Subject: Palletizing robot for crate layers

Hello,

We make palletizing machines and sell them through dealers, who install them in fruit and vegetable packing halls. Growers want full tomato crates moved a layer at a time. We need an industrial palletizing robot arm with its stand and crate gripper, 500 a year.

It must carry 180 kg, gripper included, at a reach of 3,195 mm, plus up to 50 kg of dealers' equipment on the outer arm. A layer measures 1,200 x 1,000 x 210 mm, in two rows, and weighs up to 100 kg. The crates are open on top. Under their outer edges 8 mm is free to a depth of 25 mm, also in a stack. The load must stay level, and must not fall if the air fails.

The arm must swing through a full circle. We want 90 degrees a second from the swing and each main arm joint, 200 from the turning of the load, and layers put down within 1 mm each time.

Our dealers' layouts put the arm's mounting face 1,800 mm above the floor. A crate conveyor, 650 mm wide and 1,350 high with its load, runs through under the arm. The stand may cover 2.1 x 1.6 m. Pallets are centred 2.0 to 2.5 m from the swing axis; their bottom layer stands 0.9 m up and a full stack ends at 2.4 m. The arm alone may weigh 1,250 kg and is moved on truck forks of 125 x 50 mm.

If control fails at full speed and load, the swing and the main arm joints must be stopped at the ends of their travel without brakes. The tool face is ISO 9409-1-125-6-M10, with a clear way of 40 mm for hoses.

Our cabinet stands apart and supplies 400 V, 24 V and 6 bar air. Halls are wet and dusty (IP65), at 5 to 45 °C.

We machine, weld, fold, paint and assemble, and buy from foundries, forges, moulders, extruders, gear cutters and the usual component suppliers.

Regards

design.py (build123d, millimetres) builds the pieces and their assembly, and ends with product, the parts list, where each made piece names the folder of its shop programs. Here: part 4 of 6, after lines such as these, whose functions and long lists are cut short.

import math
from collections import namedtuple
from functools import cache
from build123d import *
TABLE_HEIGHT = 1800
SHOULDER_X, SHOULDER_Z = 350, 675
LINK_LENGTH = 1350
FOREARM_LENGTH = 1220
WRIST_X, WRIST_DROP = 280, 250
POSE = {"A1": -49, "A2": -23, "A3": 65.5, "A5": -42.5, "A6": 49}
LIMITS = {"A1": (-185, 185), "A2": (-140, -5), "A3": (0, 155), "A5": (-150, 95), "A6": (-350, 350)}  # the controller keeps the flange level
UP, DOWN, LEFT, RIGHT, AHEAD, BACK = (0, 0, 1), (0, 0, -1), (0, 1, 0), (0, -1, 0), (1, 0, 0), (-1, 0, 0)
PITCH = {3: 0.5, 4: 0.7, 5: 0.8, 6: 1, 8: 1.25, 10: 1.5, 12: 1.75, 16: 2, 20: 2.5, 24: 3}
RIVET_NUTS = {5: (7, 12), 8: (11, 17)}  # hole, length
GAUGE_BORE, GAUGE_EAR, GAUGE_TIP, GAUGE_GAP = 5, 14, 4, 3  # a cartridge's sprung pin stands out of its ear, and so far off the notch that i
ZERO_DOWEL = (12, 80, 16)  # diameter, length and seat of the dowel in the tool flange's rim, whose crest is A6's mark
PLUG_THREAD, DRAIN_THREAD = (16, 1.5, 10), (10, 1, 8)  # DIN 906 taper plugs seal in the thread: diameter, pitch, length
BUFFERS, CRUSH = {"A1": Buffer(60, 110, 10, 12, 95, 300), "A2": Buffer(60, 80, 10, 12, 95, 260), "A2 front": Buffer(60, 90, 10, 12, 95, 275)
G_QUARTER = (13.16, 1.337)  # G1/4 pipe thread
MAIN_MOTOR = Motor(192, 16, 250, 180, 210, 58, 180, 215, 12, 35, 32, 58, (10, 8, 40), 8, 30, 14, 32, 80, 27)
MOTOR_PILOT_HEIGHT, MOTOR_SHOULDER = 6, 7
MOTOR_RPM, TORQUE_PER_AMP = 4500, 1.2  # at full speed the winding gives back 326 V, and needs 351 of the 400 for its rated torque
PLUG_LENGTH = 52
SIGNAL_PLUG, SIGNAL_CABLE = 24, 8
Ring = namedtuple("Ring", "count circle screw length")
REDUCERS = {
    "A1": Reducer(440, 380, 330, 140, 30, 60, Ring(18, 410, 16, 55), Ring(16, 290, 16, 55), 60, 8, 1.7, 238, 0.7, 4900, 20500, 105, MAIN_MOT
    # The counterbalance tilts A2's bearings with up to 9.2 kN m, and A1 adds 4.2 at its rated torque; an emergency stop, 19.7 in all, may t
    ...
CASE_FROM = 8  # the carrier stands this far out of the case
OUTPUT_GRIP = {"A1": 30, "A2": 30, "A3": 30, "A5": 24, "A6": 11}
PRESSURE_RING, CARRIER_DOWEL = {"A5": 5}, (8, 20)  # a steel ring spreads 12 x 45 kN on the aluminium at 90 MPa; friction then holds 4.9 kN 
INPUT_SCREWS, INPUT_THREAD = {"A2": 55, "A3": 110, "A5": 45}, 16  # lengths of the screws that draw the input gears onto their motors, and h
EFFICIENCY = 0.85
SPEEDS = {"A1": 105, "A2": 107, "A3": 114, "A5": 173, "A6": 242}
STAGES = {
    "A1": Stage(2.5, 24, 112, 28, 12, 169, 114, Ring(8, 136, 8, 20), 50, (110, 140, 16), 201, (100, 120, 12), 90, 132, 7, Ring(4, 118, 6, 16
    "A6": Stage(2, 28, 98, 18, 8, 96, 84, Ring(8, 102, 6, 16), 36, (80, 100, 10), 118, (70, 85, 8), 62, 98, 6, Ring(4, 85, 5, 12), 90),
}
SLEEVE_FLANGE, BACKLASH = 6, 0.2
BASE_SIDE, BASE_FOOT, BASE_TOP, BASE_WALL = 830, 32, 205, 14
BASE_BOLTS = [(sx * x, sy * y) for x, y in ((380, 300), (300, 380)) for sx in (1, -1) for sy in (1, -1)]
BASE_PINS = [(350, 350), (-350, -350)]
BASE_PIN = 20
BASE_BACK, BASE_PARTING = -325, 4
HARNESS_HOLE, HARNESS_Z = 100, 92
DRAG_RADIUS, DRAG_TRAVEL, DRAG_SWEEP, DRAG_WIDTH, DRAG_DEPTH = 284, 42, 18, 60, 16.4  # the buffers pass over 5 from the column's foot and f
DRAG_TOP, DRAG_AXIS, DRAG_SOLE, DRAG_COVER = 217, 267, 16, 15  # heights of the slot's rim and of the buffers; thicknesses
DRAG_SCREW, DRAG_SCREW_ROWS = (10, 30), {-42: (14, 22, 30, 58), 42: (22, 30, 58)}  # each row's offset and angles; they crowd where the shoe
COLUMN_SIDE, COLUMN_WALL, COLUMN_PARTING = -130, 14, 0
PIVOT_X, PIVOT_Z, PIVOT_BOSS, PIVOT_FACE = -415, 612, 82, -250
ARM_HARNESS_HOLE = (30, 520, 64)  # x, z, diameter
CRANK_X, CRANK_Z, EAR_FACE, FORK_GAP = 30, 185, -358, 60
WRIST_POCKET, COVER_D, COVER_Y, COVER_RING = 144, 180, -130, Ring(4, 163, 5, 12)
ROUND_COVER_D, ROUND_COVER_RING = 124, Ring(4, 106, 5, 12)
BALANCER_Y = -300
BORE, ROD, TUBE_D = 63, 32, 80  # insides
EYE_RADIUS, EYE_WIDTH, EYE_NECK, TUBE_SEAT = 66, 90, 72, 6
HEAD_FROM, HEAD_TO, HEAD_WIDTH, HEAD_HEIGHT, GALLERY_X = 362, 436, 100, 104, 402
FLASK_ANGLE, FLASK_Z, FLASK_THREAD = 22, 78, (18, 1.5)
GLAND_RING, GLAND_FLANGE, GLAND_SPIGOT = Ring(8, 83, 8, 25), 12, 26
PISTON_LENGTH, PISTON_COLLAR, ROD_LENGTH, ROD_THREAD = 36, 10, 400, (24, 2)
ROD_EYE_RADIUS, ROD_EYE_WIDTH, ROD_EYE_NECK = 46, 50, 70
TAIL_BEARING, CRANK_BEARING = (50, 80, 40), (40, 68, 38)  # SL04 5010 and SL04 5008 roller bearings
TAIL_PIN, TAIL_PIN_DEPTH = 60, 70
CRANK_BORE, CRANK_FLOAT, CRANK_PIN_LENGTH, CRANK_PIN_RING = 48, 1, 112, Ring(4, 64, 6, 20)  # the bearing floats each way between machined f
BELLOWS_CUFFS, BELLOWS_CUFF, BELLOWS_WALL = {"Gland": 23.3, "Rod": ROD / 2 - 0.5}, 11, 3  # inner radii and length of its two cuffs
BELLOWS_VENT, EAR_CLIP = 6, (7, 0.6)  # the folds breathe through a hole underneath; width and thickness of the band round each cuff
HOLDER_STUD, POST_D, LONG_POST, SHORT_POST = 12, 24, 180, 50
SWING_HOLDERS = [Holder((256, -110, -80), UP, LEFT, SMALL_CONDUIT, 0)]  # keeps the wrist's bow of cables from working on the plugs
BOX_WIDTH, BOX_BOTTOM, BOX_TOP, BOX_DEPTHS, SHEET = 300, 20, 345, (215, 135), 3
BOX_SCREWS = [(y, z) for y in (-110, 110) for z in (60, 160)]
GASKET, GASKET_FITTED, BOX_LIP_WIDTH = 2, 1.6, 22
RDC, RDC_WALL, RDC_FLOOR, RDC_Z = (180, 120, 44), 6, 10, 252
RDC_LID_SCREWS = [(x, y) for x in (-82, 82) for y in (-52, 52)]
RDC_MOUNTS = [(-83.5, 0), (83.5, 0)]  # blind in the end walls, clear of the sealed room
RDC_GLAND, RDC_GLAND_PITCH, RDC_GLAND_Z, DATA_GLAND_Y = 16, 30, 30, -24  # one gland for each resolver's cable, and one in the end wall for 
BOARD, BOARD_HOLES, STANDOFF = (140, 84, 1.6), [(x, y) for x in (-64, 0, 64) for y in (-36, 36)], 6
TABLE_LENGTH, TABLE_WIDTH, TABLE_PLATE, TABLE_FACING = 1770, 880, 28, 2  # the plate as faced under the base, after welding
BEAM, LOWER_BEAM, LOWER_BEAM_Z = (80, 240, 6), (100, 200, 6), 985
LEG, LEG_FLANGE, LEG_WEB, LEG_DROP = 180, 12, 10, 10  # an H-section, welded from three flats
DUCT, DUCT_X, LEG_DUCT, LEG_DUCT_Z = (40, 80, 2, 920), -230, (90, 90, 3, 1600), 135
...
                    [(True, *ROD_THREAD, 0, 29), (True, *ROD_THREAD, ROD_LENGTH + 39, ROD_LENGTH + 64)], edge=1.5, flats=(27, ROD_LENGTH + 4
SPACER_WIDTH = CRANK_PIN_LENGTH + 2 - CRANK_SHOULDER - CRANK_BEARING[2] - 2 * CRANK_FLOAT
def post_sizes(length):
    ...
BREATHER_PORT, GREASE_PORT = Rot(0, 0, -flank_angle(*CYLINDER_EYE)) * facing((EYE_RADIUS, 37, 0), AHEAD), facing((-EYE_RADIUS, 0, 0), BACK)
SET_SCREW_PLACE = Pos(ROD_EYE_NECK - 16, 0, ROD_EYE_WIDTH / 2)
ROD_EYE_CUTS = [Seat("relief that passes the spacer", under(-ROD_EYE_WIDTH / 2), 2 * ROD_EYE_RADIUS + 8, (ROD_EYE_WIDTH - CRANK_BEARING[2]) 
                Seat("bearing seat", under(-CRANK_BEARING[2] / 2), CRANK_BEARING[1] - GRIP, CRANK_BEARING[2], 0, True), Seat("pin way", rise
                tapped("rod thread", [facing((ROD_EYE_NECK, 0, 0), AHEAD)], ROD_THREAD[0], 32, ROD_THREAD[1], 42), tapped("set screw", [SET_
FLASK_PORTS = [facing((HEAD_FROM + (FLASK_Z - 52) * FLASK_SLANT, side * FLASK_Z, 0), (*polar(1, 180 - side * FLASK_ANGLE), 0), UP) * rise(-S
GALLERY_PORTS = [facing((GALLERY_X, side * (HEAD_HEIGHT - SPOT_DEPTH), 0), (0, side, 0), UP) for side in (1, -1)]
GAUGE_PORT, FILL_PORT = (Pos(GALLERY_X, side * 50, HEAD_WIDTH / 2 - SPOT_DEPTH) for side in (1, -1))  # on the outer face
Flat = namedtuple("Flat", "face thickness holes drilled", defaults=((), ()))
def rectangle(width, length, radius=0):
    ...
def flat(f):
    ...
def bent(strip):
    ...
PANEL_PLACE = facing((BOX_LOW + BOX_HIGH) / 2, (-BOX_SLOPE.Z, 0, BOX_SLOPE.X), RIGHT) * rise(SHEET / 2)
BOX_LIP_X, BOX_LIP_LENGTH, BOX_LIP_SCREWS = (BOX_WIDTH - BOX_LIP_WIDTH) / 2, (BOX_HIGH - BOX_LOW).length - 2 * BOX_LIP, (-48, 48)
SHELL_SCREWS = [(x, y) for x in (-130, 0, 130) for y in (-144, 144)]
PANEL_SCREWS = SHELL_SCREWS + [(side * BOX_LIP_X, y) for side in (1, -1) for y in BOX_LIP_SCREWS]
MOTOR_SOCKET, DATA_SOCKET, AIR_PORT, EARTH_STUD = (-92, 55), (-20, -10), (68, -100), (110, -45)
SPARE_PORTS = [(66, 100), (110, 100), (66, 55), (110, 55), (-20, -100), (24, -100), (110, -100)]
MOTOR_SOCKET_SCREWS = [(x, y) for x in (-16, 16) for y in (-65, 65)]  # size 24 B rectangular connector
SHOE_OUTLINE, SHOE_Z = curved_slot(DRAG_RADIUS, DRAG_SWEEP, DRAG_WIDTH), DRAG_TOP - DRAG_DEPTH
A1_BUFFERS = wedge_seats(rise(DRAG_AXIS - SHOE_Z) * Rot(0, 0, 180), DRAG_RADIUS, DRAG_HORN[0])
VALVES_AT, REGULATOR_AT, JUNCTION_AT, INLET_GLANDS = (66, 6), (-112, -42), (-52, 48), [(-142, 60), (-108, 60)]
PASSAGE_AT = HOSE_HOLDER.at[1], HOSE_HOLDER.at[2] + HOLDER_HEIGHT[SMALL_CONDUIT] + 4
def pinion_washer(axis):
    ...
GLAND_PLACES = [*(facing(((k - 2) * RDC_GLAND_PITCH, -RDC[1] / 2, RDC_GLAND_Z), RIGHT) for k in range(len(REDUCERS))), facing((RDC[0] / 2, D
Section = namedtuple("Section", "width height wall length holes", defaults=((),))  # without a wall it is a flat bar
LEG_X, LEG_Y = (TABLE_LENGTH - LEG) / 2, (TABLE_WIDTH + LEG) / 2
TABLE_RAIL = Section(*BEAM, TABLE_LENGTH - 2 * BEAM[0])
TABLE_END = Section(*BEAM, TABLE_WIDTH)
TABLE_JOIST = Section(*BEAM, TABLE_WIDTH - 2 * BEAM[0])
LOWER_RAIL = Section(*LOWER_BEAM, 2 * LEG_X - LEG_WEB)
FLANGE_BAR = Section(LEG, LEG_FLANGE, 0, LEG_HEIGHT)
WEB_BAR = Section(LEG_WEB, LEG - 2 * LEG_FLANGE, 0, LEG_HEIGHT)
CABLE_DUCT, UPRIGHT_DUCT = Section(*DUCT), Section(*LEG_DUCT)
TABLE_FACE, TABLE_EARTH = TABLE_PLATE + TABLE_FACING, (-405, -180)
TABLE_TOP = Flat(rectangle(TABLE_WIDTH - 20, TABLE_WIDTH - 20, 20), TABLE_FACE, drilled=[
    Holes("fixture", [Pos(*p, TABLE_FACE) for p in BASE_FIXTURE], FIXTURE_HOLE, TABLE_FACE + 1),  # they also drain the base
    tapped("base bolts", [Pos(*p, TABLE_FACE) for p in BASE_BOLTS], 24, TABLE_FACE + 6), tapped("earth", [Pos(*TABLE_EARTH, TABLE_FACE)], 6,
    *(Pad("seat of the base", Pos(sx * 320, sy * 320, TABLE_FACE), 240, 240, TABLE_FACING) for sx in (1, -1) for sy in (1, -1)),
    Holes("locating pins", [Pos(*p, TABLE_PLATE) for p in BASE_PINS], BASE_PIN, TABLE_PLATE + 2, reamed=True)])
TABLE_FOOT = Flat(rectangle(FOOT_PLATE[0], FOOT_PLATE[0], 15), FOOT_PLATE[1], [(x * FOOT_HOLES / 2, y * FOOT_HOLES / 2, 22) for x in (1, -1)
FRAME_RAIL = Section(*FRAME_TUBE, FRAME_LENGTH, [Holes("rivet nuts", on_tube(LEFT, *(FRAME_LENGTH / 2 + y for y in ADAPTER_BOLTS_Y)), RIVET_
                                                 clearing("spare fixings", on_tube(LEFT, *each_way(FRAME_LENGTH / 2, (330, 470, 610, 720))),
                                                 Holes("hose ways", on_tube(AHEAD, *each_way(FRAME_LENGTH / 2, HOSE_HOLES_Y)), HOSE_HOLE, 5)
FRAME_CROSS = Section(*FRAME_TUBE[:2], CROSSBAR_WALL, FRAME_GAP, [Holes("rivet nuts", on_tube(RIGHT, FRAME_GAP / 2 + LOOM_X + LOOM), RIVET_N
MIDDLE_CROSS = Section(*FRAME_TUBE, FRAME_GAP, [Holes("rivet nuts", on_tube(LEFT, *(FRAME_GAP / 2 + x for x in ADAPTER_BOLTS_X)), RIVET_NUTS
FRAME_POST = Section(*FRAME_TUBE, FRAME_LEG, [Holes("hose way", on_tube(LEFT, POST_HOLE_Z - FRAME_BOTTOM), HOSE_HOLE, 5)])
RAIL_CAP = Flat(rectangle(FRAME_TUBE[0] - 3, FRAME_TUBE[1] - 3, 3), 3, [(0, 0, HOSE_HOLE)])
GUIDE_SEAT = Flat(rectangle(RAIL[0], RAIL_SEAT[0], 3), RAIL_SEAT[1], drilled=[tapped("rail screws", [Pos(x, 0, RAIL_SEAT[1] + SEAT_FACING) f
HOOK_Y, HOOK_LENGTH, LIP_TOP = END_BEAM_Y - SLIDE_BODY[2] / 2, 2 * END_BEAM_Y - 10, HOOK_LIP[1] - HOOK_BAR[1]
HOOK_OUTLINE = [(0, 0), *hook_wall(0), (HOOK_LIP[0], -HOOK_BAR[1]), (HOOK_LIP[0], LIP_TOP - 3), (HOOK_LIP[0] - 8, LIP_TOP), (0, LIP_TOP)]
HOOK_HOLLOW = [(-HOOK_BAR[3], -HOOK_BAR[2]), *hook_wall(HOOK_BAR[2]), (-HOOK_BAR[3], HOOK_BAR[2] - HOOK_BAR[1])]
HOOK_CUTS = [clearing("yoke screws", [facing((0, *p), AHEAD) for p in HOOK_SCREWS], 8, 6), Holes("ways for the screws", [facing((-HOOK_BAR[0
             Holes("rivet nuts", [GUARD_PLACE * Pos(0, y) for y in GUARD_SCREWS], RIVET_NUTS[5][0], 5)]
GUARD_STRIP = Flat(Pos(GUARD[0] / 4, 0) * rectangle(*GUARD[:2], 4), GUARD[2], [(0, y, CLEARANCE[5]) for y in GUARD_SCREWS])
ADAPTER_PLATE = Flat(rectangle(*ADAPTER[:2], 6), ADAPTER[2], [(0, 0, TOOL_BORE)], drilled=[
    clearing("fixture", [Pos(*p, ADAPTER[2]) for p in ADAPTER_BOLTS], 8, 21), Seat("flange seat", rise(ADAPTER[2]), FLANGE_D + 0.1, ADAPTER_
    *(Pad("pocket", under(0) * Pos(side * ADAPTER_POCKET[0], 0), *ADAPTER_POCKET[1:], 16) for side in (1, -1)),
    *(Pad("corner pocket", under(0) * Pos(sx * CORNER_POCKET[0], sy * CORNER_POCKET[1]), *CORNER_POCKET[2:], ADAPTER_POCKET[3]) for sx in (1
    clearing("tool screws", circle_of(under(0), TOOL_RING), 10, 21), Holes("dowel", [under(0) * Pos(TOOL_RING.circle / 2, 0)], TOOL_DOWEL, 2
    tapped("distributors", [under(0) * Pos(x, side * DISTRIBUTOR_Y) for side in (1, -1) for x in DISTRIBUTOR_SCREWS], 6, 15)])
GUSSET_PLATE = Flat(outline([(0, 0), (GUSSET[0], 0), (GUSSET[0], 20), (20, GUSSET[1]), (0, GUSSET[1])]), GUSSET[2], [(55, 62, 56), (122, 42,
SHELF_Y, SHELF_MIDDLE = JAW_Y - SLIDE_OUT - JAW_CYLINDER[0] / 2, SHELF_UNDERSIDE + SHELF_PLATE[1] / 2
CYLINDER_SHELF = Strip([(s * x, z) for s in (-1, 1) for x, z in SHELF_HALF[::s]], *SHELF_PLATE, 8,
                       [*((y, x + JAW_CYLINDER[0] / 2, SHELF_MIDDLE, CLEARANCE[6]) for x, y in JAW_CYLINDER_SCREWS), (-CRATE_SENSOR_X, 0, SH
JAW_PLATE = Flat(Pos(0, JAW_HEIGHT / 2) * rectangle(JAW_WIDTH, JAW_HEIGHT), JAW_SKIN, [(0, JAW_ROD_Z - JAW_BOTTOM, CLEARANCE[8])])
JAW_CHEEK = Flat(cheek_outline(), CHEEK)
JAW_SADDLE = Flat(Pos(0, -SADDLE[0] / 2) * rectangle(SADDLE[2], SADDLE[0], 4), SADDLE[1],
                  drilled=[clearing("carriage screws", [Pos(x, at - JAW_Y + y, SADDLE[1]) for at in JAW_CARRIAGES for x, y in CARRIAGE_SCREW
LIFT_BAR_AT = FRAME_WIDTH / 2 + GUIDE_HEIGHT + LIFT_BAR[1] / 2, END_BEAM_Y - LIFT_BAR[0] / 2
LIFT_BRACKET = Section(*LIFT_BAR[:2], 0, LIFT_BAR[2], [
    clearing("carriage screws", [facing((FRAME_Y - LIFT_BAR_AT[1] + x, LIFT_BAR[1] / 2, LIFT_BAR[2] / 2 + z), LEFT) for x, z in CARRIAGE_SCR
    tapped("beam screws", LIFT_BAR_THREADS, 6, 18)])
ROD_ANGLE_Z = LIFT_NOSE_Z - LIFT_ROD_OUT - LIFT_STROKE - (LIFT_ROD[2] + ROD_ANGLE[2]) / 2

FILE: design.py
ROD_ANGLE_THREADS = [facing((0, up, ROD_ANGLE[3] / 2 + along), BACK) for along, up in ROD_ANGLE_SCREWS]
ROD_BRACKET = Section(*ROD_ANGLE, [Holes("rod", [facing((END_BEAM_Y - FRAME_Y, 0, ROD_ANGLE[3] / 2), RIGHT)], LIFT_ROD[0] + 2, ROD_ANGLE[2] + 1),
                                   tapped("beam screws", ROD_ANGLE_THREADS, 5, ROD_ANGLE[2] + 3)])
END_BEAM_PLATE = Flat(rectangle(*END_BEAM[:2], 8), END_BEAM[2], drilled=[
    clearing("cylinder screws", [Pos(side * (SIDE_SLIDE_X + x), y, END_BEAM[2]) for side in (1, -1) for x, y in SLIDE_SCREWS], 8, END_BEAM[2] + 1),
    clearing("lift brackets", [Pos(side * LIFT_BAR_AT[0], y, END_BEAM[2]) for side in (1, -1) for y in LIFT_BAR_SCREWS], 6, END_BEAM[2] + 1),
    clearing("rod brackets", [Pos(side * LIFT_X + along, END_BEAM_Z - ROD_ANGLE_Z - up, END_BEAM[2]) for side in (1, -1) for along, up in ROD_ANGLE_SCREWS], 5, END_BEAM[2] + 1),
    tapped("loom clip", [Pos(side * LOOM_X, 0, END_BEAM[2]) for side in (1, -1)], 5, END_BEAM[2] + 2)])
LIFT_LUG = Section(*LUG_ANGLE)
FORK_SEAT, FORK_WIDTH = FRAME_GAP / 2 - LIFT_X, LIFT_NOSE[0] + 0.5  # from the post's inner face; the cylinder's nose goes in from the side


def sawn(s):
    with BuildPart() as part:
        with BuildSketch():
            add(rectangle(s.width, s.height, 1.5 * s.wall))
            if s.wall:
                RectangleRounded(s.width - 2 * s.wall, s.height - 2 * s.wall, 0.5 * s.wall, mode=Mode.SUBTRACT)
        extrude(amount=s.length)
        machine(s.holes)
    return part.part


def sawn_angle(s):
    with BuildPart() as part:
        with BuildSketch():
            Polygon((0, 0), (s.width, 0), (s.width, s.wall), (s.wall, s.wall), (s.wall, s.height), (0, s.height), align=None)
        extrude(amount=s.length)
        machine(s.holes)
    return part.part


@cache
def make_table_rail():
    return sawn(TABLE_RAIL)


@cache
def make_table_end():
    return sawn(TABLE_END)


@cache
def make_table_joist():
    return sawn(TABLE_JOIST)


@cache
def make_lower_rail():
    return sawn(LOWER_RAIL)


@cache
def make_leg_flange():
    return sawn(FLANGE_BAR)


@cache
def make_leg_web():
    return sawn(WEB_BAR)


@cache
def make_upright_duct():
    return sawn(UPRIGHT_DUCT)


@cache
def make_cable_duct():
    return sawn(CABLE_DUCT)


@cache
def make_table_top():
    return flat(TABLE_TOP)


@cache
def make_table_foot():
    return flat(TABLE_FOOT)


@cache
def make_frame_rail():
    return sawn(FRAME_RAIL)


@cache
def make_frame_crossbar():
    return sawn(FRAME_CROSS)


@cache
def make_frame_post():
    return sawn(FRAME_POST)


@cache
def make_middle_crossbar():
    return sawn(MIDDLE_CROSS)


@cache
def make_rail_cap():
    return flat(RAIL_CAP)


@cache
def make_guide_seat():
    return flat(GUIDE_SEAT)


@cache
def make_jaw_saddle():
    return flat(JAW_SADDLE)


@cache
def make_lift_bracket():
    return sawn(LIFT_BRACKET)


@cache
def make_rod_bracket():
    return sawn_angle(ROD_BRACKET)


@cache
def make_lift_lug():
    s = LIFT_LUG
    with BuildPart() as fork:
        add(sawn_angle(s))
        with BuildSketch(Plane.XZ):
            SlotCenterPoint((s.width, s.length / 2), (FORK_SEAT, s.length / 2), FORK_WIDTH)
        extrude(amount=-s.wall, mode=Mode.SUBTRACT)
    return fork.part


@cache
def make_hook_bar():
    with BuildPart() as bar:
        with BuildSketch():
            Polygon(*HOOK_OUTLINE, align=None)
            Polygon(*HOOK_HOLLOW, align=None, mode=Mode.SUBTRACT)
        extrude(amount=HOOK_LENGTH)
        machine(HOOK_CUTS)
    return bar.part


@cache
def make_adapter_plate():
    return flat(ADAPTER_PLATE)


@cache
def make_gusset():
    return flat(GUSSET_PLATE)


@cache
def make_cylinder_shelf():
    return bent(CYLINDER_SHELF)


@cache
def make_jaw_plate():
    return flat(JAW_PLATE)


@cache
def make_jaw_cheek():
    return flat(JAW_CHEEK)


@cache
def make_guard_strip():
    return flat(GUARD_STRIP)


@cache
def make_end_beam():
    return flat(END_BEAM_PLATE)


# ================================================================ the links in their pose
TABLE = Rot(0, 0, 180 - POSE["A1"])
BASE = TABLE * rise(TABLE_HEIGHT)
COLUMN = BASE * Rot(0, 0, POSE["A1"])
LINK = COLUMN * Pos(SHOULDER_X, 0, SHOULDER_Z) * Rot(0, POSE["A2"], 0)
FOREARM = LINK * Pos(LINK_LENGTH, 0, 0) * Rot(0, POSE["A3"], 0)
SWING = FOREARM * Pos(FOREARM_LENGTH, 0, 0) * Rot(0, POSE["A5"], 0)
TOOL = SWING * Pos(WRIST_X, 0, -WRIST_DROP) * Rot(0, 0, POSE["A6"])
ROD_RUN = (COLUMN.inverse() * LINK * Pos(CRANK_X, BALANCER_Y, CRANK_Z)).position - Vector(PIVOT_X, BALANCER_Y, PIVOT_Z)
CYLINDER = COLUMN * facing((PIVOT_X, BALANCER_Y, PIVOT_Z), RIGHT, ROD_RUN)
ROD_END = CYLINDER * Pos(ROD_RUN.length, 0, 0)
BELLOWS_LENGTH = ROD_RUN.length - ROD_EYE_NECK - HEAD_TO - GLAND_FLANGE
FRAMES = {"base": BASE, "column": COLUMN, "link arm": LINK, "forearm": FOREARM, "swing frame": SWING, "tool": TOOL}
# For each axis: the reducer's place, the bodies of its case and of its carrier, and the side on which the motor has its plugs
DRIVES = {"A1": (COLUMN * A1_ON_BASE, "column", "base", 180), "A2": (COLUMN * A2_ON_COLUMN, "column", "link arm", 180),
          "A3": (FOREARM * A3_ON_FOREARM, "forearm", "link arm", 0), "A5": (SWING * A5_ON_SWING, "swing frame", "forearm", 0),
          "A6": (SWING * A6_ON_SWING, "swing frame", "tool", 90)}
CASE_TURNS = {"A1": 1, "A2": -1, "A3": 1, "A5": 1, "A6": -1}  # the way that the case turns against the carrier

# ================================================================ bill of pieces
ORANGE, GREEN, GREY, LIGHT_GREY, BLACK = "#f2581e paint", "#12953a paint", "#6c7078 paint", "#9a9da3 paint", "#26272b paint"
IRON, CAST_ALUMINIUM, ALUMINIUM, EXTRUDED, MILD, S355, ALLOY = ("ductile iron", "aluminium A356", "aluminium 6061-T6", "aluminium 6063-T6", "mild steel S235", "structural steel S355",
                                                                "alloy steel 42CrMo4")
pieces, places, bodies, joins, joints, couples = {}, {}, {name: [] for name in FRAMES}, [], [], []


def spot(place, point=(0, 0, 0)):
    return [round(v, 4) for v in (place * Pos(point)).position]


def way_of(place, way=UP):
    return [round(v, 8) for v in ((place * Pos(way)).position - place.position).normalized()]


def thread(male, d, z0, z1, pitch=0, place=Pos()):
    return {"male": male, "d": d, "pitch": pitch or PITCH[d], "from": spot(place, (0, 0, z0)), "to": spot(place, (0, 0, z1))}


def made(name, material, finish, cuts=(), threads=()):
    planned = [thread(False, f.thread, 0, -f.thread_depth, f.pitch, place) for f in cuts if isinstance(f, Holes) and f.thread for place in f.places]
    planned += [thread(male, d, z0, z1, pitch) for male, d, pitch, z0, z1 in threads]
    pieces[name] = {"folder": name.lower().replace(" ", "_"), "material": material, "finish": finish, **({"threads": planned} if planned else {})}
    return name


def bought(name, sold_as, material=None, finish=None, grams=None, threads=None, **more):
    entry = {"bought": sold_as, "material": material, "finish": finish, "grams": grams, "threads": threads, **more}
    pieces[name] = {key: value for key, value in entry.items() if value}
    return name


def fit(piece, body, *where):
    """Places copies of a piece on a body and gives their names."""
    first = len(places.setdefault(piece, []))
    places[piece] += where
    names = [f"{piece}-{first + k + 1}" for k in range(len(where))]
    bodies.setdefault(body, []).extend(names)
    return names


def step(names, place=None, travel=0, way=UP):
    return {"put": names, **({"from": way_of(place, way), "travel": travel} if travel else {})}


def put(piece, body, where, travel=0, way=UP, join=None):
    """Places copies that come along their own z, or the given way; one step for each direction."""
    where, steps = where if isinstance(where, list) else [where], {}
    for name, place in zip(fit(piece, body, *where), where):
        steps.setdefault(tuple(round(v, 3) for v in way_of(place, way)), step([], place, travel, way))["put"].append(name)
        if join:
            joins.append([name, *join])
    return list(steps.values())


def last(piece):
    return f"{piece}-{len(places[piece])}"


def screws(d, length, body, where, finish="blackened steel"):
    """Class 12.9, set with thread locker; where the thread is in aluminium, tightened as class 8.8."""
    return put(bought(f"Screw M{d}x{length}", f"ISO4762 M{d}x{length}", finish=finish), body, where, length + 5)


def rivet_nut(d):
    return bought(f"Rivet nut M{d}", f"blind rivet nut M{d}, knurled, small countersunk head, with sealant", MILD, "zinc steel", round(d ** 3 / 100, 1), [thread(False, d, 0, -RIVET_NUTS[d][1])])


def screw_ring(ring, body, place):
    return screws(ring.screw, ring.length, body, circle_of(place, ring))


def group(name, steps, place=None, travel=0, way=UP):
    return [{"group": name, "steps": steps}, step([f"@{name}"], place, travel, way)]


def hinge(name, on, moves, place, limits=None):
    joints.append({"name": name, "type": "hinge", "on": on, "moves": moves, "at": spot(place), "axis": way_of(place), **({"range": limits} if limits else {})})


def o_ring(bore, cord, body, place):
    return [{"put": fit(bought(f"O-ring {bore}x{cord}", f"ORING {bore}x{cord}", "rubber NBR"), body, place), "in_place": "opened"}]


def bearing(name, sold_as, grams, outer_body, inner_body, place, travel, way, seat, tight=0):
    """One ring is pressed into or onto its seat: the outer (0) or the inner (1); the other slides."""
    names = [*fit(bought(f"{name} outer ring", sold_as, "bearing steel 100Cr6", "bright steel", grams * 0.45), outer_body, place),
             *fit(bought(f"{name} inner ring", sold_as, "bearing steel 100Cr6", "bright steel", grams * 0.55), inner_body, place)]
    joins.append([names[tight], seat, "press"])
    return [step(names, place, travel, way)]


def buffers(axis, body, where):
    b = BUFFERS[axis]
    sold_as = f"one-shot honeycomb crush buffer {b.d} x {b.height}, sleeved, on a steel base, {CRUSH * b.height * b.kilonewtons / 1000:.1f} kJ at {b.kilonewtons} kN, stud M{b.stud}"
    return put(bought(f"{axis} buffer", sold_as, "aluminium 5052-H32", "black plastic" if axis == "A1" else "white plastic", b.grams, [thread(True, b.stud, 0, -b.length)]), body, where, b.length + 4)


def taper_plug(name, size, body, place):
    d, pitch, length = size
    sold_as = f"taper screw plug DIN906 M{d}x{pitch}, steel, hexagon socket {d // 2}"
    return put(bought(name, sold_as, MILD, "zinc steel", round(d * d * length * 0.0048, 1), [{**thread(True, d, 0, -length, pitch), "taper": "1:16"}]), body, place, 15)  # with thread sealant


BONDED_SEALS = {6: (6.7, 11, 1), 8: (8.7, 14, 1)}


def bonded_seals(d, body, where):
    return put(bought(f"Bonded seal M{d}", "bonded seal M{}, {} x {} x {}, nitrile, 400 bar".format(d, *BONDED_SEALS[d]), MILD, "zinc steel", d / 12), body, where, 20)


def sealed_screws(d, length, body, where):
    return bonded_seals(d, body, where) + screws(d, length, body, [place * rise(BONDED_SEALS[d][2]) for place in where])


def conduit_holder(size):
    return bought(f"Conduit holder {size}", f"hinged conduit holder {size}, stud M12", "PA6-GF30", "black plastic", 3 * size, [thread(True, HOLDER_STUD, 0, -18)])


def axis_ratio(axis):
    s = STAGES.get(axis)
    return reducer_ratio(REDUCERS[axis]) * (s.wheel / s.pinion if s else 1)


# ================================================================ the joints, each in its order of assembly
def fit_reducer(axis, housing):
    """The reducer goes into its housing with its O-ring and centre gear, and is screwed on; a hollow one then takes its sleeve."""
    r, s, (at, case_body, carrier_body, _) = REDUCERS[axis], STAGES.get(axis), DRIVES[axis]
    z0, z1, width, spur_width = reducer_stack(r)
    turn = CASE_TURNS[axis] * POSE[axis]
    carrier, crank_turn, drive = at * Rot(0, 0, -turn), r.pins * turn, f"{axis} centre gear" if s else f"{axis} rotor"
    sold_as = f"{'hollow ' if s else ''}cycloidal reducer {r.flange} x {r.length}, {reducer_ratio(r):g} to 1, {r.rated} N m, with main bearings for {r.tilt} N m of tilt"

    def part(name, share, body, *where, finish="bright steel", material="bearing steel 100Cr6", threads=None):
        return fit(bought(f"{axis} {name}", sold_as, material, finish, round(share * r.kg * 1000), threads), body, *where)

    holes = [thread(False, r.output_ring.screw, 0, output_thread(axis), place=p) for p in circle_of(Pos(), r.output_ring)]
    if s:
        holes += [thread(False, s.sleeve_ring.screw, s.sleeve_at + SLEEVE_FLANGE, s.sleeve_at + s.sleeve_ring.length + 2, place=p) for p in circle_of(Pos(), s.sleeve_ring)]
    drain = s and [thread(False, DRAIN_THREAD[0], 0, -DRAIN_THREAD[2] - 1, DRAIN_THREAD[1], drain_port(r))]
    case = part("reducer case", 0.24, case_body, at, finish=GREY if axis == "A1" else ORANGE, material=IRON, threads=drain)
    output = part("reducer carrier", 0.37, carrier_body, carrier, material=IRON, threads=holes)
    races = part("main bearing", 0.02, case_body, at * rise(z0 - width), at * under(z1 + width))
    seal = part("output seal", 0.002, case_body, at * rise(CASE_FROM), finish="black rubber", material="rubber FKM")
    gear = part("input gear", 0.045 if s else 0.03 * r.motor.kg / r.kg, drive, at, threads=s and [thread(False, s.ring.screw, s.wheel_at, r.length + 2 + spur_width, place=p) for p in circle_of(Pos(), s.ring)])
    parent, child = (carrier_body, case_body)[::CASE_TURNS[axis]]
    hinge(axis, parent, child, at, [limit - POSE[axis] for limit in LIMITS[axis]])
    hinge(drive, case_body, drive, at * rise(r.length))
    couples.append({"follows": drive, "drive": axis, "ratio": -CASE_TURNS[axis] * reducer_ratio(r), "between": gear + output, "unit": True})
    cranks, discs = [], []
    for k, place in enumerate(crank_places(r), 1):
        name = f"{axis} crank {k}"
        cranks += part("crankshaft", 0.017 if s else 0.03, name, carrier * place * Rot(0, 0, crank_turn))
        hinge(name, carrier_body, name, carrier * place * rise(z1))
        couples.append({"follows": name, "drive": axis, "ratio": CASE_TURNS[axis] * r.pins, "between": cranks[-1:] + (gear if child == case_body else output), "unit": True})
    for k, (side, z) in enumerate(((0, z0), (180, (z0 + z1) / 2)), 1):
        name, throw = f"{axis} disc {k}", Pos(*polar(r.throw, crank_turn + side), z + 0.2)
        discs += part("cycloid disc", 0.12, name, carrier * throw * Rot(0, 0, side))
        hinge(name, f"{axis} crank 1", name, carrier * throw * crank_places(r)[0])
        couples.append({"follows": name, "drive": axis, "ratio": -CASE_TURNS[axis] * r.pins, "between": discs[-1:] + case, "unit": True})
    unit = [step(case + output + races + seal + cranks + discs), *o_ring(r.body - 5, 3, case_body, at * rise(r.flange_to + 7))]
    steps = []
    if s:
        shaft = [step(gear), *put(made(f"{axis} centre gear", ALLOY, "bright steel"), drive, at * rise(s.wheel_at), 60), *screw_ring(s.ring, drive, at * rise(s.wheel_at + s.web))]
        sealed = "ball bearing {} x {} x {}, 2RS, greased for life, clearance C3".format(*s.bearing)
        shaft += bearing(f"{axis} gear bearing", sealed, 500 if axis == "A1" else 150, case_body, drive, at * rise(s.bearing_at), 30, UP, *gear, 1)  # the input gear stands on the anvil
        unit += group(f"{axis} input", shaft, at, r.length)
        unit += taper_plug("Oil drain plug", DRAIN_THREAD, case_body, at * drain_port(r))
        steps += put(bought(f"{axis} sleeve seal", "rotary shaft seal {} x {} x {}, type A, nbr".format(*s.seal), "rubber NBR", "black rubber", 50), case_body, at * under(r.motor_at - 1), 40, DOWN, (housing, "press"))  # drawn without its oversize
    steps += group(f"{axis} reducer", unit, at, 220, DOWN) + screw_ring(r.case_ring, case_body, at * under(r.flange_from))
    if s:
        steps += o_ring(r.bore - 1, 2, carrier_body, carrier * rise(s.sleeve_at + SLEEVE_FLANGE + 5))
        steps += put(made(f"{axis} cable sleeve", "steel C45", "bright steel"), carrier_body, carrier * rise(s.sleeve_at), 260, DOWN) + screw_ring(s.sleeve_ring, carrier_body, carrier * under(s.sleeve_at))
    return steps


def output_screws(axis):
    at, _, carrier_body, _ = DRIVES[axis]
    face, ring = at * Rot(0, 0, -CASE_TURNS[axis] * POSE[axis]) * under(-OUTPUT_GRIP[axis]), PRESSURE_RING.get(axis, 0)
    steps = put(made("Pressure ring", "steel C45", "blackened steel"), carrier_body, face, 120) if ring else []
    return steps + screw_ring(REDUCERS[axis].output_ring, carrier_body, face * rise(ring))


drives, leads = [], {}


def fit_motor(axis):
    """The motor takes its key, O-ring, pinion or input gear and plugs, goes into its pilot and is screwed on."""
    r, s, (reducer, body, _, side) = REDUCERS[axis], STAGES.get(axis), DRIVES[axis]
    m, turning = r.motor, f"{axis} rotor"
    kind, at = "Main" if m is MAIN_MOTOR else "Wrist", reducer * motor_place(axis) * Rot(0, 0, side)
    shaft = reducer * motor_place(axis) * Rot(0, 0, (s.toward + 180 + (180 + s.toward * s.wheel) / s.pinion) if s else 0)
    sold_as = (f"AC servo motor {m.body}, 400 V, {m.torque} N m at {m.torque / TORQUE_PER_AMP:.0f} A, {m.peak} N m peak, {m.torque * 0.21:.1f} kW steady at 2000 rpm, "
               f"full torque in short duty to {MOTOR_RPM} rpm, with shaft seal, 24 V brake and resolver")

    def part(name, share, material, finish, on, *where, threads=None):
        return fit(bought(f"{kind} motor {name}", sold_as, material, finish, round(share * m.kg * 1000), threads), on, *where)

    stator = part("stator", 0.42, "copper", "copper", body, at)
    rotor = part("rotor", 0.22, "steel C45", "bright steel", turning, shaft, threads=[thread(False, m.end_screw, -m.shaft_length, 20 - m.shaft_length)])
    unit = [*part("housing", 0.22, "aluminium A380", BLACK, body, at), *stator, *rotor, *part("brake", 0.11, MILD, "zinc steel", body, at), *part("resolver", 0.01, "copper", "brass", body, at),
            *part("bearing", 0.01, "bearing steel 100Cr6", "bright steel", body, *(at * rise(z) for z in motor_stack(m)[3]))]
    key = bought(f"{kind} motor key", "parallel key DIN 6885 A {} x {} x {}".format(*m.key), "steel C45", "bright steel", round(math.prod(m.key) * 0.0074))
    steps = [step(unit), *o_ring(m.pilot - 3, 2, body, at * rise(-3)), *put(key, turning, shaft * key_place(m), 15, AHEAD, (*rotor, "press"))]
    if s:
        steps += put(made(f"{axis} pinion", ALLOY, "bright steel"), turning, shaft * rise(-MOTOR_SHOULDER - pinion_length(axis)), 70, DOWN)
        end = shaft * under(-MOTOR_SHOULDER - hub_length(m))
        steps += put(made(f"{axis} pinion washer", S355, "blackened steel"), turning, end, 20) + screws(m.end_screw, 2 * m.end_screw + 4, turning, [end * rise(pinion_washer(axis).thickness)])
        hinge(turning, body, turning, at * rise(10))
        couples.append({"follows": turning, "drive": f"{axis} centre gear", "ratio": -s.wheel / s.pinion, "between": [last(f"{axis} pinion"), last(f"{axis} centre gear")]})
    else:
        steps += [step([f"{axis} input gear-1"], reducer, 70, DOWN), *screws(m.end_screw, INPUT_SCREWS[axis], turning, [reducer * under(input_nose(axis))])]
    for socket, d, use in zip(motor_sockets(m), (m.plug, SIGNAL_PLUG), (f"{kind} power", "Resolver")):
        rating = "12 pins, 5 A" if use == "Resolver" else f"6 pins, 630 V, {'70' if kind == 'Main' else '28'} A"
        plug = bought(f"{use} plug", f"keyed circular plug {d}, {rating}", "brass C360", "nickel", 5 * d)
        steps += put(plug, body, at * socket, 14, UP, (unit[0], "press"))  # its coupling nut holds it
    steps = group(f"{axis} motor", steps, at, 330 if kind == "Main" else 120) + screw_ring(Ring(4, m.circle, m.screw, m.screw_length), body, at * rise(m.plate))
    leads[axis] = [[body, spot(at * socket, (0, 0, PLUG_LENGTH)), way_of(at * socket, DOWN)] for socket in motor_sockets(m)]
    gearing = axis_ratio(axis) * EFFICIENCY
    drives.append({"joint": axis, "by": stator + rotor, "rated": min(r.rated, int(m.torque * gearing)), "peak": min(2.5 * r.rated, int(m.peak * gearing)), "speed": SPEEDS[axis], "brake": True})
    return steps


def fit_fittings(body, holders, plugs, cartridges):
    frame, steps = FRAMES[body], []
    for h in holders:
        at = frame * holder_place(h)
        if h.post:
            post = post_sizes(h.post)
            steps += put(made("Long post" if h.post == LONG_POST else "Short post", "free-cutting steel 11SMnPb30", "blackened steel", post.holes, post.threads), body, at * rise(-18), 30)
        steps += put(conduit_holder(h.size), body, at * rise(h.post), 25)
    for place, _ in plugs:
        steps += taper_plug("Oil plug", PLUG_THREAD, body, frame * place)
    for place in cartridges:
        nose = frame * place * rise(-GAUGE_EAR)
        cartridge = put(made("Zeroing cartridge", "stainless steel 303", "stainless steel", threads=CARTRIDGE.threads), body, nose)
        cartridge += put(made("Gauge spring", "stainless steel 304", "stainless steel"), body, nose * rise(GAUGE_GUIDE), 25)
        cartridge += put(made("Gauge pin", "stainless steel 303", "stainless steel"), body, nose * rise(-GAUGE_TIP), 50)
        cartridge += put(bought("Gauge clip", "DIN6799 4"), body, nose * rise(-0.7), 10, BACK, (last("Gauge pin"), "snap"))
        steps += group(f"gauge cartridge {len(places['Gauge pin'])}", cartridge, nose, 22)
    return steps


def weld(piece, body, place, way, *onto):
    """MAG fillet welds; TIG on aluminium."""
    steps = put(piece, body, place, 100 if onto else 0, way)
    joins.extend([last(piece), other, "weld"] for other in onto)
    return steps


def fit_table_side(side, upper):
    """Two legs and the rail between their webs; their inner flanges are welded to the upper rail."""
    rail, flange, web, foot = (made(name, MILD, GREY) for name in ("Lower rail", "Leg flange", "Leg web", "Table foot"))
    steps = put(rail, "base", TABLE * facing((-LOWER_RAIL.length / 2, side * LEG_Y, LOWER_BEAM_Z), AHEAD))
    for end in (1, -1):
        at = TABLE * Pos(end * LEG_X, side * LEG_Y, FOOT_PLATE[1])
        leg = put(web, "base", at, join=(last(rail), "weld"))
        for face in (1, -1):
            leg += weld(flange, "base", at * Pos(0, face * (LEG - LEG_FLANGE) / 2), (0, face, 0), last(web), *[upper] * (face != side))
        leg += weld(foot, "base", at * rise(-FOOT_PLATE[1]), DOWN, *(done["put"][0] for done in leg))
        if side == end == 1:
            duct = TABLE * Pos(LEG_X + (LEG_WEB + LEG_DUCT[0]) / 2, LEG_Y, LEG_DUCT_Z)
            leg += weld(made("Upright duct", MILD, LIGHT_GREY), "base", duct, AHEAD, last(web))
        steps += group(f"table leg {len(places[web])}", leg, TABLE, 150, (end, 0, 0))
    return group(f"table side {len(places[rail])}", steps, TABLE, 100, (0, side, 0))


def fit_table():
    rail, end, joist = (made(f"Table {name}", MILD, GREY) for name in ("rail", "end", "joist"))
    top = TABLE_HEIGHT - TABLE_PLATE
    x, y, z = (TABLE_LENGTH - BEAM[0]) / 2, (TABLE_WIDTH - BEAM[0]) / 2, top - BEAM[1] / 2
    steps, upper, joists = put(end, "base", TABLE * facing((-x, -TABLE_WIDTH / 2, z), LEFT)), [], []
    for side in (1, -1):
        steps += weld(rail, "base", TABLE * facing((-TABLE_RAIL.length / 2, side * y, z), AHEAD), UP, last(end))
        upper.append(last(rail))
    steps += weld(end, "base", TABLE * facing((x, -TABLE_WIDTH / 2, z), LEFT), AHEAD, *upper)
    for side in (1, -1):
        steps += weld(joist, "base", TABLE * facing((side * y, -TABLE_JOIST.length / 2, z), LEFT), RIGHT, *upper)
        joists.append(last(joist))
    steps += fit_table_side(1, upper[0]) + fit_table_side(-1, upper[1])
    steps += weld(made("Table top", MILD, GREY), "base", TABLE * rise(top), UP, *upper, *joists)
    steps += weld(made("Cable duct", MILD, LIGHT_GREY), "base", TABLE * facing((DUCT_X, (TABLE_WIDTH + DUCT[0]) / 2, top - 62), AHEAD), AHEAD, upper[0])
    pins = (bought("Locating pin", f"ISO2338 {BASE_PIN}x50"),  # drawn without its m6 oversize
            bought("Relieved pin", f"flat-sided locating pin {BASE_PIN} x 50, hardened", "steel C45", "bright steel", 105))
    for pin, p in zip(pins, BASE_PINS):
        steps += put(pin, "base", BASE * Pos(*p, -24) * Rot(0, 0, 45), 60, UP, ("Table top-1", "press"))
    return steps + screws(6, 10, "base", [BASE * Pos(*TABLE_EARTH, TABLE_FACING)])

def fit_base_and_column():
    base = put(made("Base", IRON, "#34363b paint", BASE_CUTS), "base", BASE)
    drag = BASE * rise(SHOE_Z)
    base += put(made("Stop shoe", ALLOY, "blackened steel"), "dragged stop", drag, 40)
    base += put(made("Stop cover", S355, "blackened steel"), "base", BASE * rise(DRAG_TOP), 110)
    base += put(bought("Countersunk screw", "ISO10642 M{}x{}".format(*DRAG_SCREW), finish="blackened steel"), "base", [BASE * Pos(*p, DRAG_TOP + DRAG_COVER) for p in DRAG_SCREWS], 35)
    base += buffers("A1", "dragged stop", [drag * place for place in A1_BUFFERS]) + fit_fittings("base", [], [], BASE_CARTRIDGES)
    hinge("dragged stop", "base", "dragged stop", drag * rise(6), [-DRAG_TRAVEL, DRAG_TRAVEL])
    steps = put(made("Column", IRON, ORANGE, COLUMN_CUTS), "column", COLUMN)
    steps += put(made("Tail pin", ALLOY, "bright steel"), "column", COLUMN * TAIL_PIN_PLACE * rise(-TAIL_PIN_DEPTH), 90, UP, ("Column-1", "press"))  # into the bare casting, under the press
    steps += screws(6, 10, "column", [COLUMN * place for place in SIDE_SCREW_PLACES])
    steps += fit_reducer("A1", "Column-1") + group("base", base, BASE, 150, DOWN) + output_screws("A1")
    steps = group("base and column", steps, BASE, 100)
    for p in BASE_BOLTS:
        steps += put(bought("Washer M24", "plain washer ISO 7089 M24", MILD, "zinc steel", 32), "base", BASE * Pos(*p, BASE_FOOT), 70)
        steps += put(bought("Bolt M24x60", "ISO4017 M24x60"), "base", BASE * Pos(*p, BASE_FOOT + 4), 70)
    steps += buffers("A2 front", "column", COLUMN * A2_BUFFERS[0]) + buffers("A2", "column", COLUMN * A2_BUFFERS[1])
    grommet = bought("Conduit grommet", "rubber grommet for a 64 mm hole, 64 x 40, 14 mm wall", "rubber EPDM", "black rubber", 50)
    steps += put(grommet, "column", COLUMN * facing((ARM_HARNESS_HOLE[0], COLUMN_SIDE, ARM_HARNESS_HOLE[1]), RIGHT), 40, UP, ("Column-1", "snap"))
    return steps + fit_reducer("A2", "Column-1") + fit_motor("A1") + fit_motor("A2")


def fit_wrist():
    steps = put(made("Swing frame", CAST_ALUMINIUM, ORANGE, SWING_CUTS), "swing frame", SWING) + fit_fittings("swing frame", SWING_HOLDERS, SWING_PLUGS, SWING_CARTRIDGES)
    steps += fit_reducer("A5", "Swing frame-1") + fit_reducer("A6", "Swing frame-1") + fit_motor("A5") + fit_motor("A6")
    flange = put(made("Tool flange", ALLOY, ORANGE), "tool", TOOL)
    flange += put(bought("Zeroing dowel", "ISO2338 {}x{}".format(*ZERO_DOWEL)), "tool", TOOL * ZERO_DOWEL_PLACE * rise(-ZERO_DOWEL[2]), 25, UP, ("Tool flange-1", "press"))
    steps += group("tool flange", flange, TOOL, 40, DOWN) + output_screws("A6")
    return group("wrist", steps, SWING, 150, LEFT) + output_screws("A5")


def fit_arms():
    arm = put(made("Link arm", IRON, ORANGE, LINK_CUTS), "link arm", LINK)
    arm += put(made("Spacer", "steel C45", "blackened steel"), "link arm", LINK * CRANK_PIN_PLACE * rise(-CRANK_PIN_LENGTH - 2), join=("Link arm-1", "press"))
    arm[-1]["path"] = [[distance * v for v in way_of(LINK, way)] for way, distance in ((RIGHT, SPACER_WIDTH), (UP, 120))]
    steps = group("link arm", arm, LINK, 150, RIGHT) + output_screws("A2") + screws(6, 10, "link arm", [LINK * LINK_EARTH])
    steps += buffers("A3", "link arm", [LINK * place for place in A3_BUFFERS])
    forearm = put(made("Forearm", CAST_ALUMINIUM, ORANGE, FOREARM_CUTS), "forearm", FOREARM)
    dowel = bought("Carrier dowel", "ISO2338 {}x{}".format(*CARRIER_DOWEL))
    forearm += put(dowel, "forearm", carrier_dowel(FOREARM * A5_ON_FOREARM) * rise(-CARRIER_DOWEL[1] / 2), 20, UP, ("Forearm-1", "press"))  # into the bare casting, under the press
    forearm += fit_reducer("A3", "Forearm-1") + fit_motor("A3")
    steps += group("forearm", forearm, FOREARM, 100, LEFT) + output_screws("A3") + fit_wrist()
    for name, place, ring in (("Wrist cover", WRIST_COVER_PLACE, COVER_RING), ("Round cover", CORE_COVER_PLACE, ROUND_COVER_RING)):
        steps += put(made(name, "steel DC01", BLACK), "forearm", FOREARM * place, 80) + screw_ring(ring, "forearm", FOREARM * place * rise(2))
    return steps


def fit_counterbalance():
    """A pulling cylinder of 23.1 cm2; its 238 mm stroke drives 0.55 l into the accumulators.

    They hold 0.98 l each, are charged to 100 bar and filled with oil to 110. With the link arm down the nitrogen stands at 163 bar (38 kN, 6.6 kN m), after a fast
    stroke at 208 (48 kN, 8.4 kN m), and at 240 if it starts from 55 C. That is 73% of the 330 bar for which the vessels are rated and at which the disc bursts.
    """
    def along(x, frame=CYLINDER):
        return frame * facing((x, 0, 0), AHEAD)

    shoulder = -ROD_EYE_NECK - ROD_LENGTH
    steps = put(made("Cylinder eye", S355, BLACK), "cylinder", CYLINDER)
    steps += weld(made("Cylinder tube", S355, BLACK), "cylinder", along(EYE_NECK - TUBE_SEAT), UP, "Cylinder eye-1")
    steps += weld(made("Cylinder head", S355, BLACK), "cylinder", CYLINDER, AHEAD, "Cylinder tube-1")
    piston = put(made("Piston rod", ALLOY, "chrome", threads=PISTON_ROD.threads), "rod", along(shoulder - 34, ROD_END))
    crown = along(shoulder - PISTON_LENGTH, ROD_END)
    sealed = put(made("Piston", "cast iron", "cast iron", threads=PISTON.threads), "rod", crown) + o_ring(ROD - 1, 2, "rod", crown * rise(PISTON_RING_AT))
    piston += group("piston with its ring", sealed, crown, 55, DOWN)  # screwed on with thread locker
    seal = bought("Piston seal", "hydraulic piston seal 63 x 55 x 6.3, polyurethane u-cup, 400 bar", "TPU", "blue plastic", 5)
    piston += [{"put": fit(seal, "rod", crown * rise(16.8)), "in_place": "opened"}]
    band = bought("Piston guide band", "guide strip 9.5 x 1.5 x 190, bronze-filled PTFE", "PTFE", "brown plastic", 8, flexible=True)
    piston += [{"put": fit(band, "rod", *(crown * rise(z + 0.1) for z in PISTON_BANDS)), "in_place": "wound"}]
    steps += group("piston", piston, CYLINDER, 200, AHEAD)
    gland = put(made("Gland", "ductile iron", "blackened steel"), "cylinder", along(HEAD_TO - GLAND_SPIGOT)) + o_ring(61, 3, "cylinder", along(HEAD_TO - GLAND_SPIGOT + 12.1))
    seal = bought("Rod seal", "hydraulic rod seal 32 x 40 x 5.8, polyurethane u-cup, 400 bar", "TPU", "blue plastic", 3)
    gland += [{"put": fit(seal, "cylinder", along(HEAD_TO - GLAND_SPIGOT) * under(26)), "in_place": "opened"}]
    band = bought("Rod guide band", "guide strip 9.5 x 1.5 x 103, bronze-filled PTFE", "PTFE", "brown plastic", 4.5, flexible=True)
    gland += [{"put": fit(band, "cylinder", along(HEAD_TO - GLAND_SPIGOT + GLAND_BAND + 0.1)), "in_place": "wound"}]
    steps += group("gland", gland, CYLINDER, 350, AHEAD) + screw_ring(GLAND_RING, "cylinder", along(HEAD_TO + GLAND_FLANGE))
    clips = {cuff: bought(f"{cuff} clip", "stepless ear hose clip for {:.0f} mm, band {} x {}".format(2 * (radius + BELLOWS_WALL), *EAR_CLIP), "stainless steel 304", "stainless steel", round(radius / 3))
             for cuff, radius in BELLOWS_CUFFS.items()}
    boot = put(bought("Rod bellows", "rod bellows 32 x 110, 60 to 350 long, with a gauze vent", "rubber CR", "black rubber", 240), "cylinder", along(HEAD_TO + GLAND_FLANGE))
    boot += put(clips["Gland"], "cylinder", along(HEAD_TO + GLAND_FLANGE + BELLOWS_CUFF / 2), 20, DOWN, ("Rod bellows-1", "clamp"))
    boot += put(clips["Rod"], "rod", along(-ROD_EYE_NECK - BELLOWS_CUFF / 2, ROD_END), 20, UP, ("Piston rod-1", "clamp"))
    joins.append(["Rod bellows-1", "Gland-1", "clamp"])
    steps += group("bellows with its clips", boot, CYLINDER, 300, AHEAD)  # the clips are pinched once the rod eye is tight
    steps += put(made("Rod eye", ALLOY, "blackened steel", ROD_EYE_CUTS), "rod", ROD_END * Rot(0, 0, 180), 40, BACK)
    steps += put(bought("Set screw", "brass-tipped socket set screw M6x12", "steel C45", "blackened steel", 1.7, [thread(True, 6, 0, -10.6)]), "rod", ROD_END * Rot(0, 0, 180) * SET_SCREW_PLACE * rise(-1), 20)
    steps += bearing("Crank bearing", "cylindrical roller bearing SL04 5008, 40 x 68 x 38", 540, "rod", "link arm", ROD_END * rise(-CRANK_BEARING[2] / 2), 60, DOWN, "Rod eye-1")
    steps += bearing("Tail bearing", "cylindrical roller bearing SL04 5010, 50 x 80 x 40", 760, "cylinder", "column", CYLINDER * rise(-TAIL_BEARING[2] / 2), 80, UP, "Cylinder eye-1")
    flask = bought("Accumulator", "diaphragm accumulator 0.98 l, 330 bar, nitrogen at 100 bar, M18x1.5", ALLOY, BLACK, 3400, [thread(True, FLASK_THREAD[0], 0, -12, FLASK_THREAD[1])])
    port = [thread(True, G_QUARTER[0], 0, -12, G_QUARTER[1])]
    steps += put(bought("Bonded seal M18", "bonded seal M18, 18.7 x 26 x 1.5, nitrile, 400 bar", MILD, "zinc steel", 2.5), "cylinder", [CYLINDER * place for place in FLASK_PORTS], 30)
    steps += put(flask, "cylinder", [CYLINDER * place * rise(1.5) for place in FLASK_PORTS], 30)
    seal = bought("Bonded seal G", "bonded seal G 1/4, 13.74 x 20.57 x 2.03, nitrile, 400 bar", MILD, "zinc steel", 2.4)
    for fitting, place in zip((bought("Filling valve", "screw coupling G1/4 for filling, bleeding and letting down, 400 bar, with cap", MILD, "zinc steel", 70, port),
                               bought("Drain plug", "screw plug DIN908 G1/4, steel, hexagon socket 6", MILD, "zinc steel", 16, port),
                               bought("Pressure gauge", "back-entry pressure gauge 63, 0 to 400 bar, G1/4", "stainless steel 304", BLACK, 200, port),
                               bought("Bursting disc", "bursting disc plug G1/4, 330 bar, reverse-buckling, for pulsing service to 90%", "stainless steel 304", "stainless steel", 40, port)), (FILL_PORT, GALLERY_PORTS[1], GAUGE_PORT, GALLERY_PORTS[0])):
        steps += put(seal, "cylinder", CYLINDER * place, 30) + put(fitting, "cylinder", CYLINDER * place * rise(2.03), 30)
    breather = bought("Breather", "breather filter G1/4, water-repellent 5 micron element, 150 l/min", "brass C360", "nickel", 30, [thread(True, G_QUARTER[0], 0, -10, G_QUARTER[1])])
    nipple = bought("Grease nipple", "grease nipple DIN 71412 A, M6", MILD, "zinc steel", 3, [thread(True, 6, 0, -6)])
    steps += put(breather, "cylinder", CYLINDER * BREATHER_PORT, 15) + put(nipple, "cylinder", CYLINDER * GREASE_PORT, 10)
    steps = group("counterbalance", steps, CYLINDER, 130)
    steps[-1]["turn"] = {"at": spot(CYLINDER), "axis": way_of(CYLINDER), "angle": 16}
    steps += put(made("Tail washer", "steel C45", "blackened steel"), "column", CYLINDER * rise(TAIL_BEARING[2] / 2), 60) + screws(12, 35, "column", [CYLINDER * rise(TAIL_BEARING[2] / 2 + 6)])
    steps += put("Round cover", "cylinder", CYLINDER * rise(EYE_WIDTH / 2), 30) + screw_ring(ROUND_COVER_RING, "cylinder", CYLINDER * rise(EYE_WIDTH / 2 + 2))
    steps += put(made("Crank pin", ALLOY, "blackened steel"), "link arm", LINK * CRANK_PIN_PLACE * under(8), 130, DOWN) + screw_ring(CRANK_PIN_RING, "link arm", LINK * CRANK_PIN_PLACE * rise(8))
    hinge("cylinder pivot", "column", "cylinder", CYLINDER)
    joints.append({"name": "rod", "type": "slide", "on": "cylinder", "moves": "rod", "at": spot(along(HEAD_TO)), "axis": way_of(CYLINDER, AHEAD), "range": [-184, 70]})
    return steps


CONVERTER = BASE * facing((BASE_BACK - SHEET, 0, RDC_Z), BACK, RIGHT)
PANEL_FACE = BASE * PANEL_PLACE * rise(GASKET_FITTED + SHEET)
EARTH = PANEL_FACE * Pos(*EARTH_STUD)


def fit_connector_box():
    shell = put(made("Box shell", "steel DC01", BLACK), "base", BASE)
    for side, y, way in ((1, BOX_WIDTH / 2 + SHEET, DOWN), (-1, -BOX_WIDTH / 2, UP)):  # all seams are welded tight
        shell += weld(made("Box side", "steel DC01", BLACK), "base", BASE * facing((0, y, 0), RIGHT), way, "Box shell-1")
        lip = BASE * PANEL_PLACE * Pos(-side * BOX_LIP_X, 0)
        shell += weld(made("Box lip", "steel DC01", BLACK), "base", lip * rise(-SHEET), UP, "Box shell-1", last("Box side"))
        shell += put(rivet_nut(5), "base", [lip * Pos(0, v) for v in BOX_LIP_SCREWS], 20, UP, (last("Box lip"), "crimp"))
    shell += put(rivet_nut(5), "base", [BASE * PANEL_PLACE * Pos(*p) for p in SHELL_SCREWS], 20, UP, ("Box shell-1", "crimp"))
    box = put(made("Converter box", ALUMINIUM, "anodised aluminium"), "base", CONVERTER)
    standoff = bought("Standoff", "hexagon standoff M3 x 6, male and female", "brass C360", "brass", 1.2, [thread(True, 3, 0, -5), thread(False, 3, STANDOFF, 0.8)])
    box += put(standoff, "base", [CONVERTER * Pos(*p, RDC_FLOOR) for p in BOARD_HOLES], 50)
    box += put(made("Converter board", "FR4", "green plastic"), "base", CONVERTER * rise(RDC_FLOOR + STANDOFF), 50)
    box += screws(3, 6, "base", [CONVERTER * Pos(*p, RDC_FLOOR + STANDOFF + BOARD[2]) for p in BOARD_HOLES])
    box += put(bought("Cable gland", "brass cable gland M16, for 4.5 to 10, IP68", "brass C360", "nickel", 22, [thread(True, RDC_GLAND, 0, -6, 1.5)]), "base", [CONVERTER * place for place in GLAND_PLACES], 20)
    box += put(made("Converter gasket", "rubber NBR", "black rubber"), "base", CONVERTER * rise(RDC[2]), 20)
    box += put(made("Converter lid", "aluminium 5052-H32", "anodised aluminium"), "base", CONVERTER * rise(RDC[2] + 0.8), 20)
    box += screws(4, 12, "base", [CONVERTER * Pos(*p, RDC[2] + 3.8) for p in RDC_LID_SCREWS])
    shell += group("resolver converter", box)
    shell[-1]["path"] = [[distance * v for v in way_of(BASE, way)] for way, distance in ((BACK, 40), (DOWN, 50), (BACK, 220))]
    shell += sealed_screws(6, 12, "base", [CONVERTER * under(-SHEET) * Pos(*p) for p in RDC_MOUNTS])
    steps = group("connector box", shell, BASE, 150, BACK) + sealed_screws(8, 16, "base", [BASE * facing((BASE_BACK - SHEET, y, z), BACK) for y, z in BOX_SCREWS])
    panel, socket = put(made("Connector panel", "steel DC01", BLACK), "base", PANEL_FACE * rise(-SHEET)), PANEL_FACE * Pos(*MOTOR_SOCKET)
    panel += put(made("Socket gasket", "rubber EPDM", "black rubber"), "base", socket, 30)
    panel += put(bought("Motor socket", "rectangular connector 24 B with hood, IP65, power contacts 70 A 690 V and brake contacts", "aluminium A380", "light grey paint", 900), "base", socket * rise(GASKET_FITTED), 30)
    corners = [socket * Pos(*p) for p in MOTOR_SOCKET_SCREWS]
    panel += screws(4, 16, "base", [place * rise(GASKET_FITTED + 5) for place in corners]) + put(bought("Nut M4", "ISO4032 M4"), "base", [place * under(-SHEET) for place in corners], 10)
    fine, ports = [thread(True, 20, 0, -8, 1.5)], [PANEL_FACE * Pos(*p) for p in (DATA_SOCKET, AIR_PORT)]
    panel += put(bought("Data socket", "circular connector M23, 17 pins, 24 V and data, IP67, with plug and panel seal", "brass C360", "nickel", 160, fine), "base", ports[0], 20)
    panel += put(bought("Air coupling", "bulkhead air coupling for 12 mm hose, 10 bar, with panel seal", "brass C360", "nickel", 70, fine), "base", ports[1], 20)
    lock_nut = bought("Lock nut", "hex lock nut M20x1.5, 24 across flats, 3 high", "brass C360", "nickel", 5, [thread(False, 20, 0, 3, 1.5)])
    panel += put(lock_nut, "base", [place * under(-SHEET) for place in ports], 15)
    panel += put(bought("Blind plug", "sealing blind grommet 25, IP67", "rubber EPDM", "light grey plastic", 6), "base", [PANEL_FACE * Pos(*p) for p in SPARE_PORTS], 20, UP, ("Connector panel-1", "snap"))
    panel += put(bought("Earth stud", "ISO4762 M8x25", finish="stainless steel"), "base", EARTH * under(-SHEET), 30) + bonded_seals(8, "base", [EARTH])  # its head lies on a spot left bare of paint
    for z in (1, 7.8):
        panel += put(bought("Nut M8", "ISO4032 M8", finish="stainless steel"), "base", EARTH * rise(z), 25)
    grommet = bought("Harness grommet", "split membrane cable entry grommet for a 100 mm hole, 17 mm wall, twelve cables, IP66", "rubber EPDM", "black rubber", 95)
    steps += put(grommet, "base", BASE * facing((BASE_BACK - SHEET, 0, HARNESS_Z), BACK), 40, UP, ("Base-1", "snap"))
    steps += put(made("Panel gasket", "rubber EPDM", "black rubber"), "base", BASE * PANEL_PLACE, 30, UP, ("Box shell-1", "glue"))
    return steps + group("connector panel", panel, PANEL_FACE, 40) + screws(5, 16, "base", [PANEL_FACE * Pos(*p) for p in PANEL_SCREWS])


VALVE_PANEL = SWING * VALVE_PLACE
VALVES, REGULATOR, JUNCTION_BOX, PASSAGE, *INLETS = (VALVE_PANEL * facing((VALVE_X + VALVE_SHEET / 2, *p), AHEAD) for p in (VALVES_AT, REGULATOR_AT, JUNCTION_AT, PASSAGE_AT, *INLET_GLANDS))
HALVES = (TOOL, TOOL * Rot(0, 0, 180))
AIR_DISTRIBUTOR, SENSOR_BOX = (half * Pos(0, DISTRIBUTOR_Y) * under(FRAME_TOP) for half in HALVES)
JAW_CYLINDER_PLACE = facing((0, JAW_Y - SLIDE_OUT, SHELF_UNDERSIDE), DOWN, LEFT)
CRATE_SENSOR_PLACE = Pos(-CRATE_SENSOR_X, SHELF_Y, SHELF_UNDERSIDE - 20)


def air_axis(name, on, unit, place, way, stroke, newtons):
    """Several cylinders on one valve are one drive, which names the first"""
    if name not in [joint["name"] for joint in joints]:
        joints.append({"name": name, "type": "slide", "on": on, "moves": name, "at": spot(place), "axis": way_of(place, way), "range": [0, stroke]})
        drives.append({"joint": name, "by": unit, "rated": newtons, "peak": newtons, "speed": 300})
